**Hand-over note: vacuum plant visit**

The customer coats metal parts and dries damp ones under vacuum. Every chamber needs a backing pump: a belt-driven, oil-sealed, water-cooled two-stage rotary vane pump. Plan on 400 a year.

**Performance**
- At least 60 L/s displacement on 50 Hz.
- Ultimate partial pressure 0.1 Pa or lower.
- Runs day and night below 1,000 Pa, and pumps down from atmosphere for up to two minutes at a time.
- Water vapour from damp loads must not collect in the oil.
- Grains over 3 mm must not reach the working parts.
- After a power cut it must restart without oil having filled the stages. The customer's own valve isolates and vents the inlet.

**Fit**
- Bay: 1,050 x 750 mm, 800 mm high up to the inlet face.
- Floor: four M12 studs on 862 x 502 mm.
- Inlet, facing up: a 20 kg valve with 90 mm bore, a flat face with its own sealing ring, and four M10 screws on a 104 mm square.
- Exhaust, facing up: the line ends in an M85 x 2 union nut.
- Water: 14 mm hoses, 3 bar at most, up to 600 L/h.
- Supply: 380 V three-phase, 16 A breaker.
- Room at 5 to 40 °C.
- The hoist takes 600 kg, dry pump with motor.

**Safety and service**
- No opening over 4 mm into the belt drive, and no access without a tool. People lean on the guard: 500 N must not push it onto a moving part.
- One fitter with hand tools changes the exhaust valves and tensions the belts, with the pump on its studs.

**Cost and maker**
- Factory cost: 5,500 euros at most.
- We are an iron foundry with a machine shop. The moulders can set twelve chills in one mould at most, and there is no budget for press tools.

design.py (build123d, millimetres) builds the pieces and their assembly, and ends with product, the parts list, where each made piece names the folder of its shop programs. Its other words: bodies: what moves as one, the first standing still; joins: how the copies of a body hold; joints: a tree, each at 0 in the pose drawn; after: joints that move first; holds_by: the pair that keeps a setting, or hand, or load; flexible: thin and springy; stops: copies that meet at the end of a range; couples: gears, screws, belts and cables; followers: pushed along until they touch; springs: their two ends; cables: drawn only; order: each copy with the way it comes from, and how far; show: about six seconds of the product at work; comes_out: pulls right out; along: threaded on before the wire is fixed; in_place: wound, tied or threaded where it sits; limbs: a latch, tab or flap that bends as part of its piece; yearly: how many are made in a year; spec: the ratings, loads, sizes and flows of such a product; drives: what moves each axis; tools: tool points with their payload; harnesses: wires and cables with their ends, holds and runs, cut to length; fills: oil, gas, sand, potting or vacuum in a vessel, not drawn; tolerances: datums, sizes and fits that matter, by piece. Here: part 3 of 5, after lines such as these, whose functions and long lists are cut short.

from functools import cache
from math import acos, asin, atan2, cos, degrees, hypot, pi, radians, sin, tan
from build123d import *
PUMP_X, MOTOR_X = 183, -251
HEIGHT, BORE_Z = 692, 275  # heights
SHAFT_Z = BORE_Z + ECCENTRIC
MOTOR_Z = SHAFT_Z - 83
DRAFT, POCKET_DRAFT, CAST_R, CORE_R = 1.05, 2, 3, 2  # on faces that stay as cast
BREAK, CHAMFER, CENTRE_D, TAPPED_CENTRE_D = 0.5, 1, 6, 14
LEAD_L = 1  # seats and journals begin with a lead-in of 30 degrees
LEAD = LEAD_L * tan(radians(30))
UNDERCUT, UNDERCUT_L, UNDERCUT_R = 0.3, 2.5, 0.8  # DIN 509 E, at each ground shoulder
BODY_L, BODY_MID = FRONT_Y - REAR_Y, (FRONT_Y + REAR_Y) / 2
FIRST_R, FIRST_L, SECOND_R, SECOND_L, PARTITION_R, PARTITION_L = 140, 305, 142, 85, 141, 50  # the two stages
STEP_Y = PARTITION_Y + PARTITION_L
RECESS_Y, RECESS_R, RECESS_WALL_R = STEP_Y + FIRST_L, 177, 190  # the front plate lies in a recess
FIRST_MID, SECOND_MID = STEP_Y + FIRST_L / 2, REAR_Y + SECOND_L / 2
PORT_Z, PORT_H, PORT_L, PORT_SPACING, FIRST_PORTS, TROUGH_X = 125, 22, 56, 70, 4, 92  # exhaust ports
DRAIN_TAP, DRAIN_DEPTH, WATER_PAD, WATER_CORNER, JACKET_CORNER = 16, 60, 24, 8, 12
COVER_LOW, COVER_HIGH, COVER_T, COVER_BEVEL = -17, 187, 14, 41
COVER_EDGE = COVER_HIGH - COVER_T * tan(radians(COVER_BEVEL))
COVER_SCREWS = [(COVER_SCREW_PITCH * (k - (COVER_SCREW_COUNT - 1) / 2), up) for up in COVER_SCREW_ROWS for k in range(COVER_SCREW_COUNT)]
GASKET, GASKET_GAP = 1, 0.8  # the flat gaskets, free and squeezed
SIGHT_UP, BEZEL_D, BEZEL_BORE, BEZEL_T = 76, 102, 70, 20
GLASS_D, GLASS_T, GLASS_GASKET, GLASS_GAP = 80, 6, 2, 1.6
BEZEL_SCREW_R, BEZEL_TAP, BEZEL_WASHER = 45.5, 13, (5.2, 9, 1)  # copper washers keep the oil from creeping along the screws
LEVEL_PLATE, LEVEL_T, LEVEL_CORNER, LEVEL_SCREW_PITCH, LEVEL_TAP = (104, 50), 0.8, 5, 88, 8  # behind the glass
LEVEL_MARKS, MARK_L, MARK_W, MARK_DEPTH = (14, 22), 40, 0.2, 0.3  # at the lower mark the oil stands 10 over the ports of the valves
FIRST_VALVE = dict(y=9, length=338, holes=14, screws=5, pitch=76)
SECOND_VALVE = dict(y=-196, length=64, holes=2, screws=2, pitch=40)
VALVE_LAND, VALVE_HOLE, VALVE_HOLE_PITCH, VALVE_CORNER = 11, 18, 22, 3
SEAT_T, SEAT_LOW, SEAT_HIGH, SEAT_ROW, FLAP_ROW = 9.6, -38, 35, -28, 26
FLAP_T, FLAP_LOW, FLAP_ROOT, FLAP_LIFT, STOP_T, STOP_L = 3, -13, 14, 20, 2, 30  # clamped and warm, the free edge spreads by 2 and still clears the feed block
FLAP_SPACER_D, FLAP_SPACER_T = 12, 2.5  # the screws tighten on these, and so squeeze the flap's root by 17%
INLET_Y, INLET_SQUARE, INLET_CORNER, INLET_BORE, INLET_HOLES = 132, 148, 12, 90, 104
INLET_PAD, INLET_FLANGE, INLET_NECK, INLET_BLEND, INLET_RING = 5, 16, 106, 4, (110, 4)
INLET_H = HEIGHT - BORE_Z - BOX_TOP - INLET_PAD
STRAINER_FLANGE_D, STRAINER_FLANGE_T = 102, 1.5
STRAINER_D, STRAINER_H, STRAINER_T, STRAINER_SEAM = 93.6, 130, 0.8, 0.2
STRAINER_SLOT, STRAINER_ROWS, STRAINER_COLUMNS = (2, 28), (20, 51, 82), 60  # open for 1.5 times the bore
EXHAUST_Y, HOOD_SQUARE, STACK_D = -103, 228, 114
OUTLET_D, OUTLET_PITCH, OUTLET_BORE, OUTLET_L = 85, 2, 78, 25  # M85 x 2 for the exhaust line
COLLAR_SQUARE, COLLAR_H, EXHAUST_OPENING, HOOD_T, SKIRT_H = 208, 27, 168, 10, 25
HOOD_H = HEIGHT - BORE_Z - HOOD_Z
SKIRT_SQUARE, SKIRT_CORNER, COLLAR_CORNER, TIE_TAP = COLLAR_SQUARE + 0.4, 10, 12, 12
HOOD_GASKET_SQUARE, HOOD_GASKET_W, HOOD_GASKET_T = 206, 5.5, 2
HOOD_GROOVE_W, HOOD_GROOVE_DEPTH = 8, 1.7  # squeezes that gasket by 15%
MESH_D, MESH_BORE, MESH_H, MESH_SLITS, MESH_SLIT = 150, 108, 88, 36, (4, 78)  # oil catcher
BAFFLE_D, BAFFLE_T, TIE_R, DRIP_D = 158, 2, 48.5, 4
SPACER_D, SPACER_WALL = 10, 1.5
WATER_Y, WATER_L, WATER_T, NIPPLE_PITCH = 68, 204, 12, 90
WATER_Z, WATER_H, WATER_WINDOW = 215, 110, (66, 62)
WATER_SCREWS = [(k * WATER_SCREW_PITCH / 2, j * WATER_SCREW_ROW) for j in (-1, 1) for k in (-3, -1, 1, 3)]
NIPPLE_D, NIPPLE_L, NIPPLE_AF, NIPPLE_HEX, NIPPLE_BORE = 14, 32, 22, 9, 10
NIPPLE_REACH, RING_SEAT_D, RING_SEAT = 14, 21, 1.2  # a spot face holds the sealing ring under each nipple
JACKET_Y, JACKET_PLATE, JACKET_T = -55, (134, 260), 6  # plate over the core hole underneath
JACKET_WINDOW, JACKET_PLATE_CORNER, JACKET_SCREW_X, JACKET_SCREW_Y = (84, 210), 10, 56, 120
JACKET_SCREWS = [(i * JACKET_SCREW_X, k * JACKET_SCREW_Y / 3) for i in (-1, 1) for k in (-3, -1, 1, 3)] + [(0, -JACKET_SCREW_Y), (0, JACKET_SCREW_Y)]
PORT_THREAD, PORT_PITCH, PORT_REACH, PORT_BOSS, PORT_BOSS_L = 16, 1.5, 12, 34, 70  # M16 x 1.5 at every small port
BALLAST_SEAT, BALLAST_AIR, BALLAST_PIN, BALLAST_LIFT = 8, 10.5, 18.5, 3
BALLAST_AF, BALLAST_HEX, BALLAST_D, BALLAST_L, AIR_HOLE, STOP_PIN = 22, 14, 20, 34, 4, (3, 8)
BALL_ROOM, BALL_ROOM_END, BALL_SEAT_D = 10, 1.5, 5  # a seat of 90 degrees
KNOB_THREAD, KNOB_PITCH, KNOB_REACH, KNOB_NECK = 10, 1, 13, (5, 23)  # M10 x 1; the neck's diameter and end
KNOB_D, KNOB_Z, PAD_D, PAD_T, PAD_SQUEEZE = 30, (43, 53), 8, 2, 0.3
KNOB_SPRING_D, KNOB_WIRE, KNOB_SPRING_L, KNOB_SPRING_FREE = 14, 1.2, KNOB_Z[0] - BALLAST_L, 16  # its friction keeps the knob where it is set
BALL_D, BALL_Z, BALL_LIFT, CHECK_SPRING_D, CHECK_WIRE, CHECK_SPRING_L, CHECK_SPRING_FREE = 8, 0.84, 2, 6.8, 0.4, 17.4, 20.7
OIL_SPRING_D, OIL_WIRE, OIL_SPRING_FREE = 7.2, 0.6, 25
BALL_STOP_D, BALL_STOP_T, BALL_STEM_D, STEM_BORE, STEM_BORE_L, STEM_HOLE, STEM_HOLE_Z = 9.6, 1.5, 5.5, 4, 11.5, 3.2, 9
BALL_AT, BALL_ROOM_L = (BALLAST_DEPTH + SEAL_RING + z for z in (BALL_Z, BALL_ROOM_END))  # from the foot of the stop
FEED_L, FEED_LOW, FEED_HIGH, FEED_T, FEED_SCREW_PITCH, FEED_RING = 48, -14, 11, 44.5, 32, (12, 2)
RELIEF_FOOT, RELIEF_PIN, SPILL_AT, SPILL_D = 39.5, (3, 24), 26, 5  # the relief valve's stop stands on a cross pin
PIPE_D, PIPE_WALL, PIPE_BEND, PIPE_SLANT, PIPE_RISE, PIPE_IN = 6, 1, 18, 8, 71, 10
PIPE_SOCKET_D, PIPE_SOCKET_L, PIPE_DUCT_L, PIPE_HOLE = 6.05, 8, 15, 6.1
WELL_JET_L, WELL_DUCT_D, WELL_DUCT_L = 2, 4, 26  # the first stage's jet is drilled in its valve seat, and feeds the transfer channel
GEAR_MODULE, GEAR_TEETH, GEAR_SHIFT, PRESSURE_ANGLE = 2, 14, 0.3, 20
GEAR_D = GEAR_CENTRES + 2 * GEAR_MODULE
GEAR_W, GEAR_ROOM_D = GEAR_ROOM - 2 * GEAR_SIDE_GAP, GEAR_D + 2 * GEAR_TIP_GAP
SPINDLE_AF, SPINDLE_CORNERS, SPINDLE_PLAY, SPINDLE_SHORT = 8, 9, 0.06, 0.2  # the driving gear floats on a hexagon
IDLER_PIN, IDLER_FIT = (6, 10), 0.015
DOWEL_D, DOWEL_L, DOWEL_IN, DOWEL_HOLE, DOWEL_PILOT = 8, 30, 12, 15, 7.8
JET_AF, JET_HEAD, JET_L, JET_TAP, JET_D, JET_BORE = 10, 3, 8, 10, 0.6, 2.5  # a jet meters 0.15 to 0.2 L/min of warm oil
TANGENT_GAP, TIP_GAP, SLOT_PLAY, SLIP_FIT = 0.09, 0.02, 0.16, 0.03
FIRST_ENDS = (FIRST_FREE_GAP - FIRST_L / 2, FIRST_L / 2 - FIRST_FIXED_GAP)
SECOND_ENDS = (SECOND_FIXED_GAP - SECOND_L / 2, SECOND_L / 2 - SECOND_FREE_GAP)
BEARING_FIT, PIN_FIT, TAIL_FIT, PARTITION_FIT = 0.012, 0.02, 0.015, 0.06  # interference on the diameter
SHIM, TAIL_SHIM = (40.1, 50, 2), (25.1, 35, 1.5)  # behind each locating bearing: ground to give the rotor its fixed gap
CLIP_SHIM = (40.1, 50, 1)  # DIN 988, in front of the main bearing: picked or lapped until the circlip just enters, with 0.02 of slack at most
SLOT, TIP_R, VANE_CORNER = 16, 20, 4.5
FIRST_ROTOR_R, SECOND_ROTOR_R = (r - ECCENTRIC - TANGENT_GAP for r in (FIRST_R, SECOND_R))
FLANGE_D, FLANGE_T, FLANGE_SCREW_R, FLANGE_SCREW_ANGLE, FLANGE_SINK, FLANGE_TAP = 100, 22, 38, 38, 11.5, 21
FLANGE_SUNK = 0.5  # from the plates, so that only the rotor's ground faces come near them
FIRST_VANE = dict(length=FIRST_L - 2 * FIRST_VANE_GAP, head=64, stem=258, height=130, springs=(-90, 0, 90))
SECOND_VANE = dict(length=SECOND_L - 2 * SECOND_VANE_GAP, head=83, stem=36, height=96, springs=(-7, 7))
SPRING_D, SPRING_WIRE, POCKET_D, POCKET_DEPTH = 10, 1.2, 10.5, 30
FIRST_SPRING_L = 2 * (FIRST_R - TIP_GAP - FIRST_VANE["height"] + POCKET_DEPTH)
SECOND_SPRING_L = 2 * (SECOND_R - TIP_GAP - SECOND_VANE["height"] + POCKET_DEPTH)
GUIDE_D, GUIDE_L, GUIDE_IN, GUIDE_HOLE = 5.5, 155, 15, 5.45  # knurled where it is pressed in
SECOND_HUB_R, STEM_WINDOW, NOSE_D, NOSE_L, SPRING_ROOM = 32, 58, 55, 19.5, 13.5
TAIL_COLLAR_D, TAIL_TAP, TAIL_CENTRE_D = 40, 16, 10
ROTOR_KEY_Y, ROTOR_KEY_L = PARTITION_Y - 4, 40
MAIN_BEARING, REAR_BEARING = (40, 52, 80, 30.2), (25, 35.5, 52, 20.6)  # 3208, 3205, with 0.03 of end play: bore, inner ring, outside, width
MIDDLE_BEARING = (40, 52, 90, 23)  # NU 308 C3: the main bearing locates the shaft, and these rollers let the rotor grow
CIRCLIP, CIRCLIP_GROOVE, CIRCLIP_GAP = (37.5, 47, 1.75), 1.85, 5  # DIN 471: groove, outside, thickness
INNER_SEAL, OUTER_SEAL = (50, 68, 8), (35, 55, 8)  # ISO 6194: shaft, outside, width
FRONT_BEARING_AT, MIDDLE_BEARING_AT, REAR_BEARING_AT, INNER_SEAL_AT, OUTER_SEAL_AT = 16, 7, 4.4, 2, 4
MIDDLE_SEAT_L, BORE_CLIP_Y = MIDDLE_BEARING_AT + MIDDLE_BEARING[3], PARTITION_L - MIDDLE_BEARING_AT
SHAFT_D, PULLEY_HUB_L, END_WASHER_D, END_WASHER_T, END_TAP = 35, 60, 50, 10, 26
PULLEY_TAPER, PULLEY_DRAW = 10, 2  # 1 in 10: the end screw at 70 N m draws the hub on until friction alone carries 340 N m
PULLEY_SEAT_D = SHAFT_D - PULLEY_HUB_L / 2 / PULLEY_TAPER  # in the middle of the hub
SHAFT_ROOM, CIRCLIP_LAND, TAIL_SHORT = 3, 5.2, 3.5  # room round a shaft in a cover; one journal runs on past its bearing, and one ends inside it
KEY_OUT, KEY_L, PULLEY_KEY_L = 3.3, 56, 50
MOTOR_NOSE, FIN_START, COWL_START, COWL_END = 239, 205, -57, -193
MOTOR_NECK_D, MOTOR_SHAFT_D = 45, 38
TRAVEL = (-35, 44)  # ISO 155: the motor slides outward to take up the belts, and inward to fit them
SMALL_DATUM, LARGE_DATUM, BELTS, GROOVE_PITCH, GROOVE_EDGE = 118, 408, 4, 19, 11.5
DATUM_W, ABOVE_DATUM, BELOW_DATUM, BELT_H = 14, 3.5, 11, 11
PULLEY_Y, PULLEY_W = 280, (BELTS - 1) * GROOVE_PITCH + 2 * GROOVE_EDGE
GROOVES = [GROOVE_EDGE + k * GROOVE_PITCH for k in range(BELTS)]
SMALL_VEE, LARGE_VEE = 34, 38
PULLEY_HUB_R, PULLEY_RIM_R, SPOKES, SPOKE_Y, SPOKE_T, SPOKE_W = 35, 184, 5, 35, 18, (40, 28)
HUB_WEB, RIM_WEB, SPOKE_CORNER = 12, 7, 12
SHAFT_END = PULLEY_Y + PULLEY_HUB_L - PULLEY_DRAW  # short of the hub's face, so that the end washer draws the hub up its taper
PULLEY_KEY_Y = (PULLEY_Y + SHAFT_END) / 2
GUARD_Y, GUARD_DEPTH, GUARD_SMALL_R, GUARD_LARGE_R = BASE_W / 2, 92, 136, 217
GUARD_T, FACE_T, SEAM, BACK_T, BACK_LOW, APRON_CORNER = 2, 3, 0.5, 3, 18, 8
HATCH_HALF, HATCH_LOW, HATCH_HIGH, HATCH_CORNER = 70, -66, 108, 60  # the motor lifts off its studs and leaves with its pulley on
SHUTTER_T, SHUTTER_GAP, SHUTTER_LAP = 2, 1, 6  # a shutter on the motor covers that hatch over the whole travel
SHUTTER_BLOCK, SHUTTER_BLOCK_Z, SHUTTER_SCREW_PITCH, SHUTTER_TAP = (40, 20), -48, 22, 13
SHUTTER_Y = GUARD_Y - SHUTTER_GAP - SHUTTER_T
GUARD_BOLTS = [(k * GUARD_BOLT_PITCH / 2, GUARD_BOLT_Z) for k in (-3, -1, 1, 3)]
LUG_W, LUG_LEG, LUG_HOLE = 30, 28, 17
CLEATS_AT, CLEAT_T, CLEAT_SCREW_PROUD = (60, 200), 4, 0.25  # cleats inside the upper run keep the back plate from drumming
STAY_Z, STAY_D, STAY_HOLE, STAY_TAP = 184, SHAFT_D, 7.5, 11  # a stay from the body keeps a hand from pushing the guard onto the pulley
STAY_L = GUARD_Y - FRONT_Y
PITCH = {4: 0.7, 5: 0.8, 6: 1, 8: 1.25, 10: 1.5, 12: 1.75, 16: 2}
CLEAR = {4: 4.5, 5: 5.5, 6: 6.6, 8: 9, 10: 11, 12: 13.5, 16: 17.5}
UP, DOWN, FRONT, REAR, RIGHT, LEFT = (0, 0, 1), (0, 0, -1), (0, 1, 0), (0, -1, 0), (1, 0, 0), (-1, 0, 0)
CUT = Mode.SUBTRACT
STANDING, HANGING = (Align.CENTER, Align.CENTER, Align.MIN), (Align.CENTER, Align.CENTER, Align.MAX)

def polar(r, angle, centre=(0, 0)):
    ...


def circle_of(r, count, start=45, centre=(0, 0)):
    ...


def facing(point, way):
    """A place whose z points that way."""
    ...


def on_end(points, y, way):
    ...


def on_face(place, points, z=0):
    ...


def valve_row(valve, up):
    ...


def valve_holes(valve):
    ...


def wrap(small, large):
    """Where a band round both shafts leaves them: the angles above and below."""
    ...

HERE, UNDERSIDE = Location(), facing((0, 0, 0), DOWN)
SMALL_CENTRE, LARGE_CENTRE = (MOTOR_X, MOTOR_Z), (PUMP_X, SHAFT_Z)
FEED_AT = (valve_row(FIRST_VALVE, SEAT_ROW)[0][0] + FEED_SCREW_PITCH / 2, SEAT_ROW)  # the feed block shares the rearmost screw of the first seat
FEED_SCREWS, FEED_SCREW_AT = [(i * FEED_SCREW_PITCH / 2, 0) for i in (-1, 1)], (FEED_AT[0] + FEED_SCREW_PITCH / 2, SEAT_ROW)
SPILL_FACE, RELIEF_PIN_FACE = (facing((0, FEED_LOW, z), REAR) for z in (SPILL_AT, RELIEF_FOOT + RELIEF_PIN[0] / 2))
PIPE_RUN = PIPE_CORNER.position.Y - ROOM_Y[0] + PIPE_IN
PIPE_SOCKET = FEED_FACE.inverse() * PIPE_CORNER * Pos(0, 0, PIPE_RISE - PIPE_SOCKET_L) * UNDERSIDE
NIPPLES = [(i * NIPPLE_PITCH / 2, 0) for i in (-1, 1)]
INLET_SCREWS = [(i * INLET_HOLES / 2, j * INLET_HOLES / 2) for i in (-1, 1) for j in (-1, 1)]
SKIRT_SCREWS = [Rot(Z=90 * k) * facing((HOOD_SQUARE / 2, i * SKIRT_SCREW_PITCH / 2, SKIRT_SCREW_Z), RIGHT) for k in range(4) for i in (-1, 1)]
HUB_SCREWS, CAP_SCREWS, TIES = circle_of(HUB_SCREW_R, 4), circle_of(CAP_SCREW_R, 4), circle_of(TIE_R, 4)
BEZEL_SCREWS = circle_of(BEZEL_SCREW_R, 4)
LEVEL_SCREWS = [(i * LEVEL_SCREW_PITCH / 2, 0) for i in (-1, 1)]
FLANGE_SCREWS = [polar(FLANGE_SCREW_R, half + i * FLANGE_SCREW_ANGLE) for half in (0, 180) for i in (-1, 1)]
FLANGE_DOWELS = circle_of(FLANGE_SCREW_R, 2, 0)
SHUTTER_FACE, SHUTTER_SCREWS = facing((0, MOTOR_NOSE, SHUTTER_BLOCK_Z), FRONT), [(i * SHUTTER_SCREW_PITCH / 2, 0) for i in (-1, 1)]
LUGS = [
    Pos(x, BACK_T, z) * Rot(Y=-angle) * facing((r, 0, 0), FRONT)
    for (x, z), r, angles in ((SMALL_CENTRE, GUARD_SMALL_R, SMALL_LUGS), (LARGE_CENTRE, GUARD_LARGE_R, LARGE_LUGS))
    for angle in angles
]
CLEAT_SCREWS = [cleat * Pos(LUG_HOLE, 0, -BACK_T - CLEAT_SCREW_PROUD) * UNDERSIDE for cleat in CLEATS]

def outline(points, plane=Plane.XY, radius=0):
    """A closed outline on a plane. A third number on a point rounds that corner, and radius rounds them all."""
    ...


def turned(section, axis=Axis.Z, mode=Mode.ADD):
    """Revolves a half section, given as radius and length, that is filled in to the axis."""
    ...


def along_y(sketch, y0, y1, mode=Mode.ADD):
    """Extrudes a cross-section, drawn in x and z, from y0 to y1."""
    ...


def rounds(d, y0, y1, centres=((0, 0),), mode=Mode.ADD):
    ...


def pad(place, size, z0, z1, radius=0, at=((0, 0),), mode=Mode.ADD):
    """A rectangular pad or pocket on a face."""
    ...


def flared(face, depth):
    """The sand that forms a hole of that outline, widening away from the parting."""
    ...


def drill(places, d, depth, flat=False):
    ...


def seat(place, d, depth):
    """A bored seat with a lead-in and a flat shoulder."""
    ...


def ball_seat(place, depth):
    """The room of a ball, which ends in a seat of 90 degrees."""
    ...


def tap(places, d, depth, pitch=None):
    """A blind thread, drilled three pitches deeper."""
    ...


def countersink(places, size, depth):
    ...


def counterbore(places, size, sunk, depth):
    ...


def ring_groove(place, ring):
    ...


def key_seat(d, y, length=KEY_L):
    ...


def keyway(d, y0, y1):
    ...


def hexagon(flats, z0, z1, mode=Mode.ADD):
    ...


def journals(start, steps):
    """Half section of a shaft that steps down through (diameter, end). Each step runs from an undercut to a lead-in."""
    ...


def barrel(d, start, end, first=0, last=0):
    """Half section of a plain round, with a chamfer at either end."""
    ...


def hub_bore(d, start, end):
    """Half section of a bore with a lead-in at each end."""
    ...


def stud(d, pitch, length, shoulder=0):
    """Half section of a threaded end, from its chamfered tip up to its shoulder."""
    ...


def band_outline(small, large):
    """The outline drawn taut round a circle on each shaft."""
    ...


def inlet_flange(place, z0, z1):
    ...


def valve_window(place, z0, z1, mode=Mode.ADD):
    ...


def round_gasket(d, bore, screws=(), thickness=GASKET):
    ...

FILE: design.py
def tooth_gap():
    """The room between two involute teeth, along x."""
    pitch_r, angle = GEAR_MODULE * GEAR_TEETH / 2, radians(PRESSURE_ANGLE)
    base, root, top = pitch_r * cos(angle), GEAR_D / 2 - 2.25 * GEAR_MODULE, GEAR_ROOM_D / 2
    half = (pi / 2 - 2 * GEAR_SHIFT * tan(angle)) / GEAR_TEETH - tan(angle) + angle
    rolls = [acos(base / top) * k / 6 for k in range(7)]
    with BuildSketch() as gap:
        with BuildLine():
            low, high = (Spline([polar(base / cos(roll), side * degrees(half + tan(roll) - roll)) for roll in rolls]) for side in (-1, 1))
            add([low, high])
            Polyline(low @ 0, polar(root, -degrees(half)), polar(root, degrees(half)), high @ 0)
            Polyline(low @ 1, (GEAR_D, 0), high @ 1)
        make_face()
        fillet(gap.vertices().sort_by(Axis.X)[:2], 0.38 * GEAR_MODULE)
    return gap.sketch


def gear_outline():
    """A tooth stands on the x axis."""
    gap = tooth_gap()
    with BuildSketch() as wheel:
        Circle(GEAR_D / 2)
        with PolarLocations(0, GEAR_TEETH, 180 / GEAR_TEETH):
            add(gap, mode=CUT)
    return wheel.sketch


def make_driving_gear():
    with BuildPart() as gear:
        extrude(gear_outline(), GEAR_W)
        hexagon(SPINDLE_AF, 0, GEAR_W, CUT)
    return gear.part


def make_idler_gear():
    with BuildPart() as gear:
        extrude(gear_outline(), GEAR_W)
        Hole((IDLER_PIN[0] + SLIP_FIT) / 2)
    return gear.part


def make_oil_valve_spring():
    return tube(OIL_SPRING_D - 2 * OIL_WIRE, OIL_SPRING_D, CHECK_SPRING_L)


def make_oil_jet():
    with BuildPart() as jet:
        turned(stud(6, PITCH[6], JET_L))
        hexagon(JET_AF, 0, JET_HEAD)
        drill([facing((0, 0, -JET_L), DOWN)], JET_BORE, JET_L)
        drill([Pos(0, 0, JET_HEAD)], JET_D, JET_HEAD)
    return jet.part


def make_feed_block():
    """It passes the oil of the pipe to the first stage's jet, and holds the relief valve."""
    with BuildPart() as block:
        pad(HERE, (FEED_L, FEED_HIGH - FEED_LOW), 0, FEED_T, at=[(0, (FEED_HIGH + FEED_LOW) / 2)])
        ball_seat(Pos(0, 0, FEED_T), FEED_T - RELIEF_FOOT + BALL_ROOM_L)
        drill([UNDERSIDE], BALL_SEAT_D, FEED_T)
        ring_groove(UNDERSIDE, FEED_RING)
        drill(on_face(UNDERSIDE, FEED_SCREWS), CLEAR[6], FEED_T)
        drill([SPILL_FACE], SPILL_D, -FEED_LOW)
        drill([RELIEF_PIN_FACE], RELIEF_PIN[0] - PIN_FIT, FEED_HIGH - FEED_LOW)
        drill([PIPE_SOCKET], PIPE_SOCKET_D, PIPE_SOCKET_L)
        drill([PIPE_SOCKET], PIPE_D - 2 * PIPE_WALL, PIPE_DUCT_L)
    return block.part


def make_oil_pipe():
    """From the feed block down, and along the liner to the pressure duct of the rear plate."""
    with BuildPart() as pipe:
        with BuildLine():
            FilletPolyline((0, 0, PIPE_RISE), (0, 0, 0), (0, -PIPE_RUN, 0), radius=PIPE_BEND)
        with BuildSketch(Plane.XY.offset(PIPE_RISE)):
            Circle(PIPE_D / 2)
            Circle(PIPE_D / 2 - PIPE_WALL, mode=CUT)
        sweep()
    return pipe.part


# ---- Rotors, shafts and vanes
def make_rotor_half():
    """Solid, as is the second rotor: a hollow would hold air and oil inside the vacuum."""
    floor = FIRST_L / 2 - FLANGE_T
    with BuildPart() as half:
        rounds(2 * FIRST_ROTOR_R, *FIRST_ENDS)
        for end, way in zip(FIRST_ENDS, (REAR, FRONT)):
            seat(facing((0, end, 0), way), FLANGE_D, abs(end) - floor)
            tap(on_end(FLANGE_SCREWS, way[1] * floor, way), 10, FLANGE_TAP)
            drill(on_end(FLANGE_DOWELS, way[1] * floor, way), DOWEL_D, DOWEL_HOLE)
        split(bisect_by=Plane.YZ.offset(SLOT / 2))
    return half.part


DRIVE_STEPS = [(INNER_SEAL[0], FRONT_BEARING_AT - SHIM[2]), (MAIN_BEARING[0] + BEARING_FIT, FRONT_BEARING_AT + MAIN_BEARING[3] + CIRCLIP_LAND),
               (SHAFT_D, PULLEY_Y - RECESS_Y)]
REAR_STEPS = [(INNER_SEAL[0], -MIDDLE_BEARING_AT), (MIDDLE_BEARING[0] + BEARING_FIT, -MIDDLE_SEAT_L),
              (SHAFT_D - SLIP_FIT, SECOND_MID + SPRING_ROOM - STEP_Y)]
TAIL_STEPS = [(SHAFT_D + TAIL_FIT, -SPRING_ROOM), (TAIL_COLLAR_D, TAIL_SHIM[2] - SECOND_L / 2 - REAR_BEARING_AT),
              (REAR_BEARING[0], TAIL_SHORT - SECOND_L / 2 - REAR_BEARING_AT - REAR_BEARING[3])]


def flange_section(way):
    """The flange that is let into the end of the first rotor, from its inner face outward."""
    r = (FLANGE_D - SLIP_FIT) / 2
    return [(r - CHAMFER, -way[1] * FLANGE_T), (r, way[1] * (CHAMFER - FLANGE_T)), (r, -way[1] * FLANGE_SUNK)]


def flange_holes(way):
    counterbore(on_end(FLANGE_SCREWS, 0, way), 10, FLANGE_SINK, FLANGE_T)
    drill(on_end(FLANGE_DOWELS, 0, way), DOWEL_D - PIN_FIT, FLANGE_T)


def centre_hole(y, way, d=CENTRE_D):
    """The shafts are ground between centres of 60 degrees."""
    with Locations(facing((0, y, 0), way)):
        Cone(0, d / 2, d / 2 / tan(radians(30)), align=HANGING, mode=CUT)


def taper_r(length):
    """The radius of the pulley's seat, that far from its large end."""
    return (SHAFT_D - length / PULLEY_TAPER) / 2


def drive_shaft_section():
    start, end = PULLEY_Y - RECESS_Y, SHAFT_END - RECESS_Y
    tip = taper_r(end - LEAD_L - start)
    return [*flange_section(FRONT), *journals(-FLANGE_SUNK, DRIVE_STEPS)[:-2], (SHAFT_D / 2, start), (tip, end - LEAD_L), (tip - LEAD, end)]


def circlip_groove():
    """The clip bears on its outer flank."""
    y, top = FRONT_BEARING_AT + MAIN_BEARING[3] + CLIP_SHIM[2] + CIRCLIP[2] - CIRCLIP_GROOVE, MAIN_BEARING[0] / 2 + 1
    return [(top, y), (CIRCLIP[0] / 2, y), (CIRCLIP[0] / 2, y + CIRCLIP_GROOVE), (top, y + CIRCLIP_GROOVE)]


def shim_bore(bore, thickness):
    """Its chamfer lies towards the shoulder, and clears the root of the undercut."""
    return barrel(bore, 0, thickness, last=-CHAMFER)


def shim(bore, d, thickness):
    with BuildPart() as ring:
        turned(barrel(d, 0, thickness))
        turned(shim_bore(bore, thickness), mode=CUT)
    return ring.part


def make_drive_shaft():
    end = SHAFT_END - RECESS_Y
    with BuildPart() as shaft:
        turned(drive_shaft_section(), Axis.Y)
        revolve(outline(circlip_groove()), Axis.Y, mode=CUT)
        flange_holes(FRONT)
        key_seat(PULLEY_SEAT_D, PULLEY_KEY_Y - RECESS_Y, PULLEY_KEY_L)
        tap([facing((0, end, 0), FRONT)], 12, END_TAP)
        centre_hole(-FLANGE_T, REAR)
        centre_hole(end, FRONT, TAPPED_CENTRE_D)
    return shaft.part


def rear_shaft_section():
    collar, shoulder = REAR_STEPS[0]
    return [*flange_section(REAR), (collar / 2, FLANGE_SUNK, UNDERCUT_R), (collar / 2, shoulder), *journals(shoulder, REAR_STEPS[1:])]


def make_rear_shaft():
    with BuildPart() as shaft:
        turned(rear_shaft_section(), Axis.Y)
        flange_holes(REAR)
        key_seat(SHAFT_D, ROTOR_KEY_Y - STEP_Y, ROTOR_KEY_L)
        centre_hole(FLANGE_T, FRONT)
        centre_hole(REAR_STEPS[-1][1], REAR)
    return shaft.part


def tail_shaft_section():
    """It is pressed in up to its collar. The bearing is a push fit, clamped by the oil pump's spindle, and comes off with the rear plate."""
    collar, shoulder = TAIL_STEPS[1]
    return [*reversed(journals(SECOND_ENDS[0], TAIL_STEPS[:1])), (collar / 2, SECOND_ENDS[0]), (collar / 2, shoulder), *journals(shoulder, TAIL_STEPS[2:])]


def make_tail_shaft():
    end = TAIL_STEPS[-1][1]
    with BuildPart() as shaft:
        turned(tail_shaft_section(), Axis.Y)
        tap([facing((0, end, 0), REAR)], 8, TAIL_TAP)
        centre_hole(-SPRING_ROOM, FRONT)
        centre_hole(end, REAR, TAIL_CENTRE_D)
    return shaft.part


def make_second_rotor():
    """Located by its tail shaft, while the rear shaft and its key slide in the hub. The vane springs cross between the two shafts."""
    (rear, front), nose = SECOND_ENDS, SECOND_L / 2 + NOSE_L
    with BuildPart() as rotor:
        rounds(2 * SECOND_ROTOR_R, rear, front)
        turned(barrel(NOSE_D, front, nose, last=BREAK), Axis.Y)
        turned(hub_bore(SHAFT_D, rear, nose), Axis.Y, CUT)
        keyway(SHAFT_D, rear, nose)
        for way in (UP, DOWN):
            pad(facing((0, 0, 0), way), (SLOT, SECOND_L), SECOND_HUB_R, SECOND_R, mode=CUT)
        with BuildSketch():  # the stems of the vanes reach through the hub
            SlotOverall(STEM_WINDOW, SLOT, rotation=90)
        extrude(amount=SECOND_HUB_R, both=True, mode=CUT)
    return rotor.part


def vane_outline(length, head, stem, height, **_):
    """The T of a vane, as y and z from the middle of its tip."""
    side = [(length / 2, 0), (length / 2, -head), (stem / 2, -head, VANE_CORNER), (stem / 2, -height, CHAMFER)]
    return outline([*side, *((-y, *rest) for y, *rest in reversed(side))], Plane.YZ)


def vane_pockets(height, springs, **_):
    return [facing((0, y, -height), DOWN) for y in springs]


def vane(sizes, guided=False):
    with BuildPart() as blade:
        extrude(vane_outline(**sizes), (SLOT - SLOT_PLAY) / 2, both=True)
        with BuildSketch(Plane.XZ), Locations((0, -TIP_R)):  # the rounded tip
            Circle(TIP_R)
            Rectangle(SLOT + 2, sizes["height"], align=(Align.CENTER, Align.MAX))
        extrude(amount=sizes["length"], both=True, mode=Mode.INTERSECT)
        drill(vane_pockets(**sizes), POCKET_D, POCKET_DEPTH, flat=True)
        if guided:
            drill(vane_pockets(**sizes), GUIDE_HOLE, POCKET_DEPTH + GUIDE_IN)
    return blade.part


def make_first_vane():
    return vane(FIRST_VANE)


def make_second_vane():
    return vane(SECOND_VANE, guided=True)


def tube(bore, d, length):
    with BuildPart() as ring:
        with BuildSketch():
            Circle(d / 2)
            Circle(bore / 2, mode=CUT)
        extrude(amount=length)
    return ring.part


def pin(d, length):
    with BuildPart() as rod:
        Cylinder(d / 2, length, align=STANDING)
        chamfer(rod.edges().filter_by(GeomType.CIRCLE), d / 10)
    return rod.part


def make_first_spring():
    return tube(SPRING_D - 2 * SPRING_WIRE, SPRING_D, FIRST_SPRING_L)


def make_second_spring():
    return tube(SPRING_D - 2 * SPRING_WIRE, SPRING_D, SECOND_SPRING_L)


def make_spring_guide():
    return pin(GUIDE_D, GUIDE_L)


# ---- Exhaust valves: a rubber flap on a drilled seat, under a bent stop
def valve_plate(valve, low, thickness, rows, hole=CLEAR[6]):
    pad(HERE, (valve["length"], SEAT_HIGH - low), 0, thickness, VALVE_CORNER, [(0, (SEAT_HIGH + low) / 2)])
    drill(on_face(HERE, [point for row in rows for point in valve_row(valve, row)], thickness), hole, thickness)


def seat_gasket(valve):
    with BuildPart() as gasket:
        valve_plate(valve, SEAT_LOW, GASKET, (SEAT_ROW, FLAP_ROW))
        pad(HERE, (valve["length"] - 2 * VALVE_LAND, PORT_H), 0, GASKET, VALVE_CORNER, mode=CUT)
    return gasket.part


def valve_seat(valve):
    with BuildPart() as seat:
        valve_plate(valve, SEAT_LOW, SEAT_T, (SEAT_ROW, FLAP_ROW))
        with Locations(*valve_holes(valve)):
            Hole(VALVE_HOLE / 2)
    return seat.part


def valve_flap(valve):
    with BuildPart() as flap:
        valve_plate(valve, FLAP_LOW, FLAP_T, (FLAP_ROW,), FLAP_SPACER_D)
    return flap.part


def flap_stop(valve):
    tip = polar(STOP_L, 180 - FLAP_LIFT, (FLAP_ROOT, 0))
    knee = (FLAP_ROOT + STOP_T * tan(radians(FLAP_LIFT / 2)), STOP_T)
    with BuildPart() as stop:
        with BuildSketch(Plane.YZ) as section:
            add(outline([tip, (FLAP_ROOT, 0), (SEAT_HIGH, 0), (SEAT_HIGH, STOP_T), knee, polar(STOP_T, 90 - FLAP_LIFT, tip)]))
            fillet(section.vertices().sort_by_distance((FLAP_ROOT, 0, 0))[0], 2 * STOP_T)
            fillet(section.vertices().sort_by_distance((*knee, 0))[0], STOP_T)
        extrude(amount=valve["length"] / 2, both=True)
        drill(on_face(HERE, valve_row(valve, FLAP_ROW), STOP_T), CLEAR[6], STOP_T)
    return stop.part


def make_first_seat_gasket():
    with BuildPart() as gasket:
        add(seat_gasket(FIRST_VALVE))
        drill(on_face(HERE, [FEED_AT, FEED_SCREW_AT], GASKET), CLEAR[6], GASKET)
    return gasket.part


def make_second_seat_gasket():
    return seat_gasket(SECOND_VALVE)


def make_first_valve_seat():
    with BuildPart() as seat:
        add(valve_seat(FIRST_VALVE))
        drill([Pos(*FEED_SCREW_AT, SEAT_T)], CLEAR[6], SEAT_T)
        drill([Pos(*FEED_AT, SEAT_T)], JET_D, SEAT_T)
        drill([Pos(*FEED_AT) * UNDERSIDE], JET_BORE, SEAT_T - WELL_JET_L)
    return seat.part


def make_second_valve_seat():
    return valve_seat(SECOND_VALVE)


def make_first_flap():
    return valve_flap(FIRST_VALVE)


def make_second_flap():
    return valve_flap(SECOND_VALVE)


def make_flap_spacer():
    return tube(CLEAR[6], FLAP_SPACER_D, FLAP_SPACER_T)


def make_first_flap_stop():
    return flap_stop(FIRST_VALVE)


def make_second_flap_stop():
    return flap_stop(SECOND_VALVE)

# ---- Valve cover and sight glass
def make_valve_cover():
    with BuildPart() as cover:
        extrude(outline([(COVER_LOW, 0), (COVER_HIGH, 0), (COVER_EDGE, COVER_T), (COVER_LOW, COVER_T)], Plane.YZ), BODY_L / 2, both=True)
        countersink(on_face(HERE, COVER_SCREWS, COVER_T), 8, COVER_T)
        drill([Pos(0, SIGHT_UP, COVER_T)], BEZEL_BORE, COVER_T)
        drill(on_face(Pos(0, SIGHT_UP), BEZEL_SCREWS, COVER_T), CLEAR[5], COVER_T)
        tap(on_face(Pos(0, SIGHT_UP) * UNDERSIDE, LEVEL_SCREWS), 5, LEVEL_TAP)
    return cover.part


def make_valve_cover_gasket():
    with BuildPart() as gasket:
        pad(HERE, (BODY_L, COVER_HIGH - COVER_LOW), 0, GASKET, at=[(0, (COVER_HIGH + COVER_LOW) / 2)])
        valve_window(HERE, 0, GASKET, CUT)
        drill(on_face(HERE, COVER_SCREWS, GASKET), CLEAR[8], GASKET)
    return gasket.part


def bezel_inside():
    room, depth = GLASS_D / 2 + 0.5, GLASS_T + 2 * GLASS_GAP
    return [(room, 0), (room, depth), *barrel(BEZEL_BORE, depth, BEZEL_T, last=-BREAK)]


def make_bezel():
    with BuildPart() as bezel:
        turned(barrel(BEZEL_D, 0, BEZEL_T, last=BREAK))
        turned(bezel_inside(), mode=CUT)
        tap(on_face(UNDERSIDE, BEZEL_SCREWS), 5, BEZEL_TAP)  # screwed from inside the cover
    return bezel.part


def make_glass_gasket():
    return round_gasket(GLASS_D + 0.5, BEZEL_BORE, thickness=GLASS_GASKET)


def make_level_plate():
    """Keeps the spray of the flaps off the glass, and carries the marks between which the oil stands."""
    with BuildPart() as plate:
        pad(HERE, LEVEL_PLATE, 0, LEVEL_T, LEVEL_CORNER)
        drill(on_face(HERE, LEVEL_SCREWS, LEVEL_T), CLEAR[5], LEVEL_T)
        pad(HERE, (MARK_L, MARK_W), LEVEL_T - MARK_DEPTH, LEVEL_T, at=[(0, up) for up in LEVEL_MARKS], mode=CUT)
    return plate.part


# ---- Inlet and exhaust
def make_inlet():
    with BuildPart() as inlet:
        Cylinder(INLET_NECK / 2, INLET_H, align=STANDING)
        inlet_flange(HERE, 0, INLET_FLANGE)
        inlet_flange(HERE, INLET_H - INLET_FLANGE, INLET_H)
        fillet(inlet.edges().filter_by(GeomType.CIRCLE), INLET_BLEND)
        drill([Pos(0, 0, INLET_H)], INLET_BORE, INLET_H)
        drill(on_face(HERE, INLET_SCREWS, INLET_H), CLEAR[10], INLET_H)
        ring_groove(UNDERSIDE, INLET_RING)
    return inlet.part


def make_strainer():
    """The slotted sleeve of a basket, which lifts out with what it has caught."""
    pitch = 360 / STRAINER_COLUMNS
    with BuildPart() as strainer:
        add(tube(STRAINER_D - 2 * STRAINER_T, STRAINER_D, STRAINER_H))
        pad(HERE, (STRAINER_D, STRAINER_SEAM), 0, STRAINER_H, at=[(STRAINER_D / 2, 0)], mode=CUT)  # welded seam
        with Locations(*[(0, 0, z) for z in STRAINER_ROWS]), PolarLocations(STRAINER_D / 2, STRAINER_COLUMNS - 1, pitch, 360 - pitch):
            Box(4 * STRAINER_T, *STRAINER_SLOT, mode=CUT)
    return strainer.part


def make_strainer_floor():
    return disc(STRAINER_D, STRAINER_T)


def make_strainer_flange():
    return tube(INLET_BORE, STRAINER_FLANGE_D, STRAINER_FLANGE_T)


def upside_down(section):
    return [(r, -z) for r, z in section]


def square_band(side, corner, width):
    with BuildSketch() as band:
        RectangleRounded(side, side, corner)
        RectangleRounded(side - 2 * width, side - 2 * width, corner - width, mode=CUT)
    return band.sketch


def make_exhaust_cover():
    shoulder = HOOD_H - OUTLET_L
    with BuildPart() as cover:
        pad(HERE, (HOOD_SQUARE, HOOD_SQUARE), -SKIRT_H, HOOD_T)
        pad(HERE, (SKIRT_SQUARE, SKIRT_SQUARE), -SKIRT_H, 0, SKIRT_CORNER, mode=CUT)
        extrude(square_band(SKIRT_SQUARE, SKIRT_CORNER, HOOD_GROOVE_W), HOOD_GROOVE_DEPTH, mode=CUT)
        turned(barrel(STACK_D, HOOD_T, shoulder, last=BREAK))
        turned(upside_down(stud(OUTLET_D, OUTLET_PITCH, OUTLET_L, -shoulder)))
        Hole(OUTLET_BORE / 2)
        countersink(SKIRT_SCREWS, 6, HOOD_T)
        tap(on_face(UNDERSIDE, TIES), 6, TIE_TAP)
    return cover.part


def make_exhaust_gasket():
    with BuildPart() as gasket:
        extrude(square_band(HOOD_GASKET_SQUARE, COLLAR_CORNER, HOOD_GASKET_W), HOOD_GASKET_T)
    return gasket.part


def make_baffle():
    with BuildPart() as baffle:
        Cylinder(BAFFLE_D / 2, BAFFLE_T, align=HANGING)
        drill(on_face(HERE, TIES), CLEAR[6], BAFFLE_T)
        drill(on_face(HERE, circle_of(TIE_R, 4, 0)), DRIP_D, BAFFLE_T)  # caught oil drips back here
    return baffle.part


def make_baffle_spacer():
    return tube(SPACER_D - 2 * SPACER_WALL, SPACER_D, MESH_H)


# ---- Water jacket
def make_water_cover():
    with BuildPart() as cover:
        Box(WATER_L, WATER_H, WATER_T, align=STANDING)
        countersink(on_face(HERE, WATER_SCREWS, WATER_T), 6, WATER_T)
        drill(on_face(HERE, NIPPLES, WATER_T), PORT_THREAD, WATER_T)
        drill(on_face(HERE, NIPPLES, WATER_T), RING_SEAT_D, RING_SEAT, flat=True)
    return cover.part


def make_water_gasket():
    with BuildPart() as gasket:
        Box(WATER_L, WATER_H, GASKET, align=STANDING)
        pad(HERE, WATER_WINDOW, 0, GASKET, WATER_CORNER, NIPPLES, CUT)
        drill(on_face(HERE, WATER_SCREWS, GASKET), CLEAR[6], GASKET)
    return gasket.part


def hose_tail():
    return [(NIPPLE_D / 2, NIPPLE_HEX), (NIPPLE_D / 2, NIPPLE_L - 1.5 * LEAD_L), (NIPPLE_D / 2 - 1.5 * LEAD, NIPPLE_L)]


def make_water_nipple():
    with BuildPart() as nipple:
        hexagon(NIPPLE_AF, 0, NIPPLE_HEX)
        turned(hose_tail())
        turned(stud(PORT_THREAD, PORT_PITCH, NIPPLE_REACH))
        Hole(NIPPLE_BORE / 2)
    return nipple.part


def make_jacket_plate():
    with BuildPart() as plate:
        pad(HERE, JACKET_PLATE, 0, JACKET_T, JACKET_PLATE_CORNER)
        drill(on_face(HERE, JACKET_SCREWS, JACKET_T), CLEAR[6], JACKET_T)
    return plate.part


def make_jacket_gasket():
    with BuildPart() as gasket:
        pad(HERE, JACKET_PLATE, 0, GASKET, JACKET_PLATE_CORNER)
        pad(HERE, JACKET_WINDOW, 0, GASKET, JACKET_CORNER, mode=CUT)
        drill(on_face(HERE, JACKET_SCREWS, GASKET), CLEAR[6], GASKET)
    return gasket.part


# ---- Gas ballast valve
def ball_room():
    return [(BALL_ROOM / 2, -PORT_REACH), (BALL_ROOM / 2, BALL_ROOM_END), (BALL_SEAT_D / 2, BALL_ROOM_END + (BALL_ROOM - BALL_SEAT_D) / 2)]


def make_ballast_body():
    top = [Pos(0, 0, BALLAST_L)]
    with BuildPart() as valve:
        hexagon(BALLAST_AF, 0, BALLAST_HEX)
        turned(stud(PORT_THREAD, PORT_PITCH, PORT_REACH))
        turned(barrel(BALLAST_D, BALLAST_HEX, BALLAST_L, last=CHAMFER))
        Hole(BALL_SEAT_D / 2)
        turned(ball_room(), mode=CUT)
        drill(top, KNOB_THREAD - KNOB_PITCH, BALLAST_L - BALLAST_SEAT, flat=True)  # its floor is the seat of the pad
        drill(top, KNOB_THREAD, KNOB_REACH, flat=True)
        drill([facing((0, BALLAST_AF / 2, BALLAST_AIR), FRONT)], AIR_HOLE, BALLAST_AF)
        drill([facing((0, BALLAST_D / 2, BALLAST_PIN), FRONT)], STOP_PIN[0] - PIN_FIT, STOP_PIN[1])
    return valve.part


def knob_section():
    collar = BALLAST_PIN - STOP_PIN[0] / 2 - BALLAST_LIFT  # meets the stop pin when fully open
    return [*barrel(PAD_D, BALLAST_SEAT + PAD_T - PAD_SQUEEZE, collar), *barrel(KNOB_NECK[0], collar, KNOB_NECK[1]),
            *stud(KNOB_THREAD, KNOB_PITCH, KNOB_Z[0] - KNOB_NECK[1], KNOB_Z[0]), *barrel(KNOB_D, *KNOB_Z, CHAMFER, CHAMFER)]


def make_ballast_knob():
    with BuildPart() as knob:  # the rim is knurled
        turned(knob_section())
    return knob.part


def ball_stop_section():
    return [*barrel(BALL_STOP_D, 0, BALL_STOP_T), *barrel(BALL_STEM_D, BALL_STOP_T, BALL_AT - BALL_D / 2 - BALL_LIFT, last=BREAK)]


def make_ball_stop():
    """Its foot seats the check spring, and its hollow stem ends the lift of the ball."""
    with BuildPart() as stop:
        turned(ball_stop_section())
        drill([UNDERSIDE], STEM_BORE, STEM_BORE_L)
        drill([facing((0, BALL_STEM_D / 2, STEM_HOLE_Z), FRONT)], STEM_HOLE, BALL_STEM_D)
    return stop.part


def make_check_spring():
    return tube(CHECK_SPRING_D - 2 * CHECK_WIRE, CHECK_SPRING_D, CHECK_SPRING_L)


def make_knob_spring():
    return tube(KNOB_SPRING_D - 2 * KNOB_WIRE, KNOB_SPRING_D, KNOB_SPRING_L)


def make_ballast_pad():
    return disc(PAD_D, PAD_T)


# ---- Belt drive
def vee(datum, y, angle, above, below):
    """The section of a groove or belt, as radius and y."""
    flank = tan(radians(angle / 2))
    wide, narrow = DATUM_W / 2 + above * flank, DATUM_W / 2 - below * flank
    return [(datum / 2 + above, y - wide), (datum / 2 - below, y - narrow), (datum / 2 - below, y + narrow), (datum / 2 + above, y + wide)]


def pulley_form(stock=0):
    """Hub, spokes and rim as they are cast, parted in the middle of the spokes."""
    lean, r = tan(radians(POCKET_DRAFT)), LARGE_DATUM / 2 + ABOVE_DATUM + stock

    def side(web, hub, rim):
        return [(0, hub), (PULLEY_HUB_R - lean * abs(hub - web), hub), (PULLEY_HUB_R, web, 2 * CAST_R),
                (PULLEY_RIM_R, web, 2 * CAST_R), (PULLEY_RIM_R + lean * abs(rim - web), rim), (r, rim)]

    near, far = side(SPOKE_Y - SPOKE_T / 2, -stock, -stock), side(SPOKE_Y + SPOKE_T / 2, PULLEY_HUB_L + stock, PULLEY_W + stock)
    with BuildSketch() as windows:
        Circle(PULLEY_RIM_R - RIM_WEB)
        Circle(PULLEY_HUB_R + HUB_WEB, mode=CUT)
        with PolarLocations(0, SPOKES):
            add(outline([(0, -SPOKE_W[0] / 2), (PULLEY_RIM_R, -SPOKE_W[1] / 2), (PULLEY_RIM_R, SPOKE_W[1] / 2), (0, SPOKE_W[0] / 2)]), mode=CUT)
        fillet(windows.vertices(), SPOKE_CORNER)
    with BuildPart() as form:
        revolve(outline([*near, *reversed(far)]), Axis.Y)
        for way in (FRONT, REAR):
            for window in (Plane(facing((0, SPOKE_Y, 0), way)) * windows.sketch).faces():
                add(flared(window, SPOKE_T), mode=CUT)
    return form.part


def pulley_bore():
    near, far = taper_r(LEAD_L), taper_r(PULLEY_HUB_L - LEAD_L)
    return [(near + LEAD, 0), (near, LEAD_L), (far, PULLEY_HUB_L - LEAD_L), (far + LEAD, PULLEY_HUB_L)]


def make_pump_pulley():
    r = LARGE_DATUM / 2 + ABOVE_DATUM
    with BuildPart() as pulley:
        add(pulley_form())
        chamfer(pulley.edges().filter_by(GeomType.CIRCLE).filter_by(lambda edge: abs(edge.radius - r) < 0.01), CHAMFER)
        for y in GROOVES:
            revolve(outline(vee(LARGE_DATUM, y, LARGE_VEE, ABOVE_DATUM + 1, BELOW_DATUM)), Axis.Y, mode=CUT)
        turned(pulley_bore(), Axis.Y, CUT)
        keyway(PULLEY_SEAT_D, 0, PULLEY_HUB_L)
    return pulley.part


def set_screw_places(x):
    return [facing((x, y, 0), RIGHT) for y in GROOVES[1:3]]


def make_motor_pulley():
    floor = SMALL_DATUM / 2 - BELOW_DATUM
    with BuildPart() as pulley:
        turned(barrel(SMALL_DATUM + 2 * ABOVE_DATUM, 0, PULLEY_W, CHAMFER, CHAMFER), Axis.Y)
        turned(hub_bore(MOTOR_SHAFT_D, 0, PULLEY_W), Axis.Y, CUT)
        for y in GROOVES:
            revolve(outline(vee(SMALL_DATUM, y, SMALL_VEE, ABOVE_DATUM + 1, BELOW_DATUM)), Axis.Y, mode=CUT)
        keyway(MOTOR_SHAFT_D, 0, PULLEY_W)
        drill(set_screw_places(floor), 6, floor - MOTOR_SHAFT_D / 2, flat=True)
    return pulley.part


def make_end_washer():
    return tube(CLEAR[12], END_WASHER_D, END_WASHER_T)


# ---- Guard
def hatch_outline(lap=0, slide=0):
    half, low, high = HATCH_HALF + lap + slide, HATCH_LOW - lap, HATCH_HIGH + lap
    return outline([(-half, low, APRON_CORNER), (half, low, APRON_CORNER), (half, high, HATCH_CORNER + lap), (-half, high, HATCH_CORNER + lap)])


def make_shutter():
    with BuildPart() as shutter:
        along_y(hatch_outline(SHUTTER_LAP, max(TRAVEL)), 0, SHUTTER_T)
        rounds(MOTOR_NECK_D + 2 * SHAFT_ROOM, 0, SHUTTER_T, mode=CUT)
        drill(on_face(facing((0, SHUTTER_T, SHUTTER_BLOCK_Z), FRONT), SHUTTER_SCREWS), CLEAR[6], SHUTTER_T)
    return shutter.part


def make_shutter_block():
    with BuildPart() as block:
        pad(HERE, SHUTTER_BLOCK, 0, SHUTTER_Y - MOTOR_NOSE)
        with Locations(*SHUTTER_SCREWS):
            Hole(CLEAR[6] / 2)
    return block.part


def make_guard_back():
    with BuildSketch() as blank:
        add(band_outline(GUARD_SMALL_R, GUARD_LARGE_R))
        left, right = MOTOR_X - GUARD_SMALL_R, PUMP_X + GUARD_LARGE_R
        add(outline([(left, BACK_LOW), (right, BACK_LOW), (right, SHAFT_Z), (left, MOTOR_Z)]))  # apron down to the base
        fillet(blank.vertices().group_by(Axis.Y)[0], APRON_CORNER)
        with Locations(LARGE_CENTRE):
            Circle(SHAFT_D / 2 + SHAFT_ROOM, mode=CUT)
        add(Pos(*SMALL_CENTRE) * hatch_outline(), mode=CUT)
    with BuildPart() as back:
        along_y(blank.sketch, 0, BACK_T)
        drill(on_end(GUARD_BOLTS, BACK_T, FRONT), CLEAR[8], BACK_T)
        drill(on_end([(PUMP_X, BORE_Z + STAY_Z)], BACK_T, FRONT), STAY_HOLE, BACK_T)
        drill([lug * Pos(LUG_HOLE, 0) for lug in LUGS], 6, BACK_T)
        countersink(CLEAT_SCREWS, 4, 2 * BACK_T)
    return back.part


def make_guard_stay():
    return tube(CLEAR[6], STAY_D, STAY_L)


def band_run(side):
    """The ends of the band's straight run, on the motor's circle and the pump's: side 0 above, 1 below."""
    angle = wrap(GUARD_SMALL_R, GUARD_LARGE_R)[side]
    return Vector(polar(GUARD_SMALL_R, angle, SMALL_CENTRE)), Vector(polar(GUARD_LARGE_R, angle, LARGE_CENTRE))


def make_guard_band():
    with BuildSketch() as section:
        add(band_outline(GUARD_SMALL_R, GUARD_LARGE_R))
        add(band_outline(GUARD_SMALL_R - GUARD_T, GUARD_LARGE_R - GUARD_T), mode=CUT)
        with Locations(sum(band_run(1), Vector()) / 2):  # root gap of the butt weld underneath
            Rectangle(4 * GUARD_T, SEAM, rotation=wrap(GUARD_SMALL_R, GUARD_LARGE_R)[1], mode=CUT)
    with BuildPart() as band:
        along_y(section.sketch, BACK_T, GUARD_DEPTH - FACE_T)
    return band.part


def make_guard_face():
    with BuildPart() as face:
        along_y(band_outline(GUARD_SMALL_R, GUARD_LARGE_R), GUARD_DEPTH - FACE_T, GUARD_DEPTH)
    return face.part


def angle_lug(thickness, hole):
    with BuildPart() as lug:
        with BuildSketch(Plane.XZ) as section:
            add(outline([(0, 0), (LUG_LEG, 0), (LUG_LEG, thickness), (thickness, thickness), (thickness, LUG_LEG), (0, LUG_LEG)]))
            fillet(section.vertices().sort_by_distance((thickness, thickness, 0))[0], thickness)
            fillet(section.vertices().sort_by_distance((0, 0, 0))[0], 2 * thickness)
        extrude(amount=LUG_W / 2, both=True)
        drill([Pos(LUG_HOLE, 0, thickness)], hole, thickness)
    return lug.part


def make_guard_lug():
    return angle_lug(BACK_T, CLEAR[6])


def make_guard_cleat():
    return angle_lug(CLEAT_T, 4)  # tapped M4
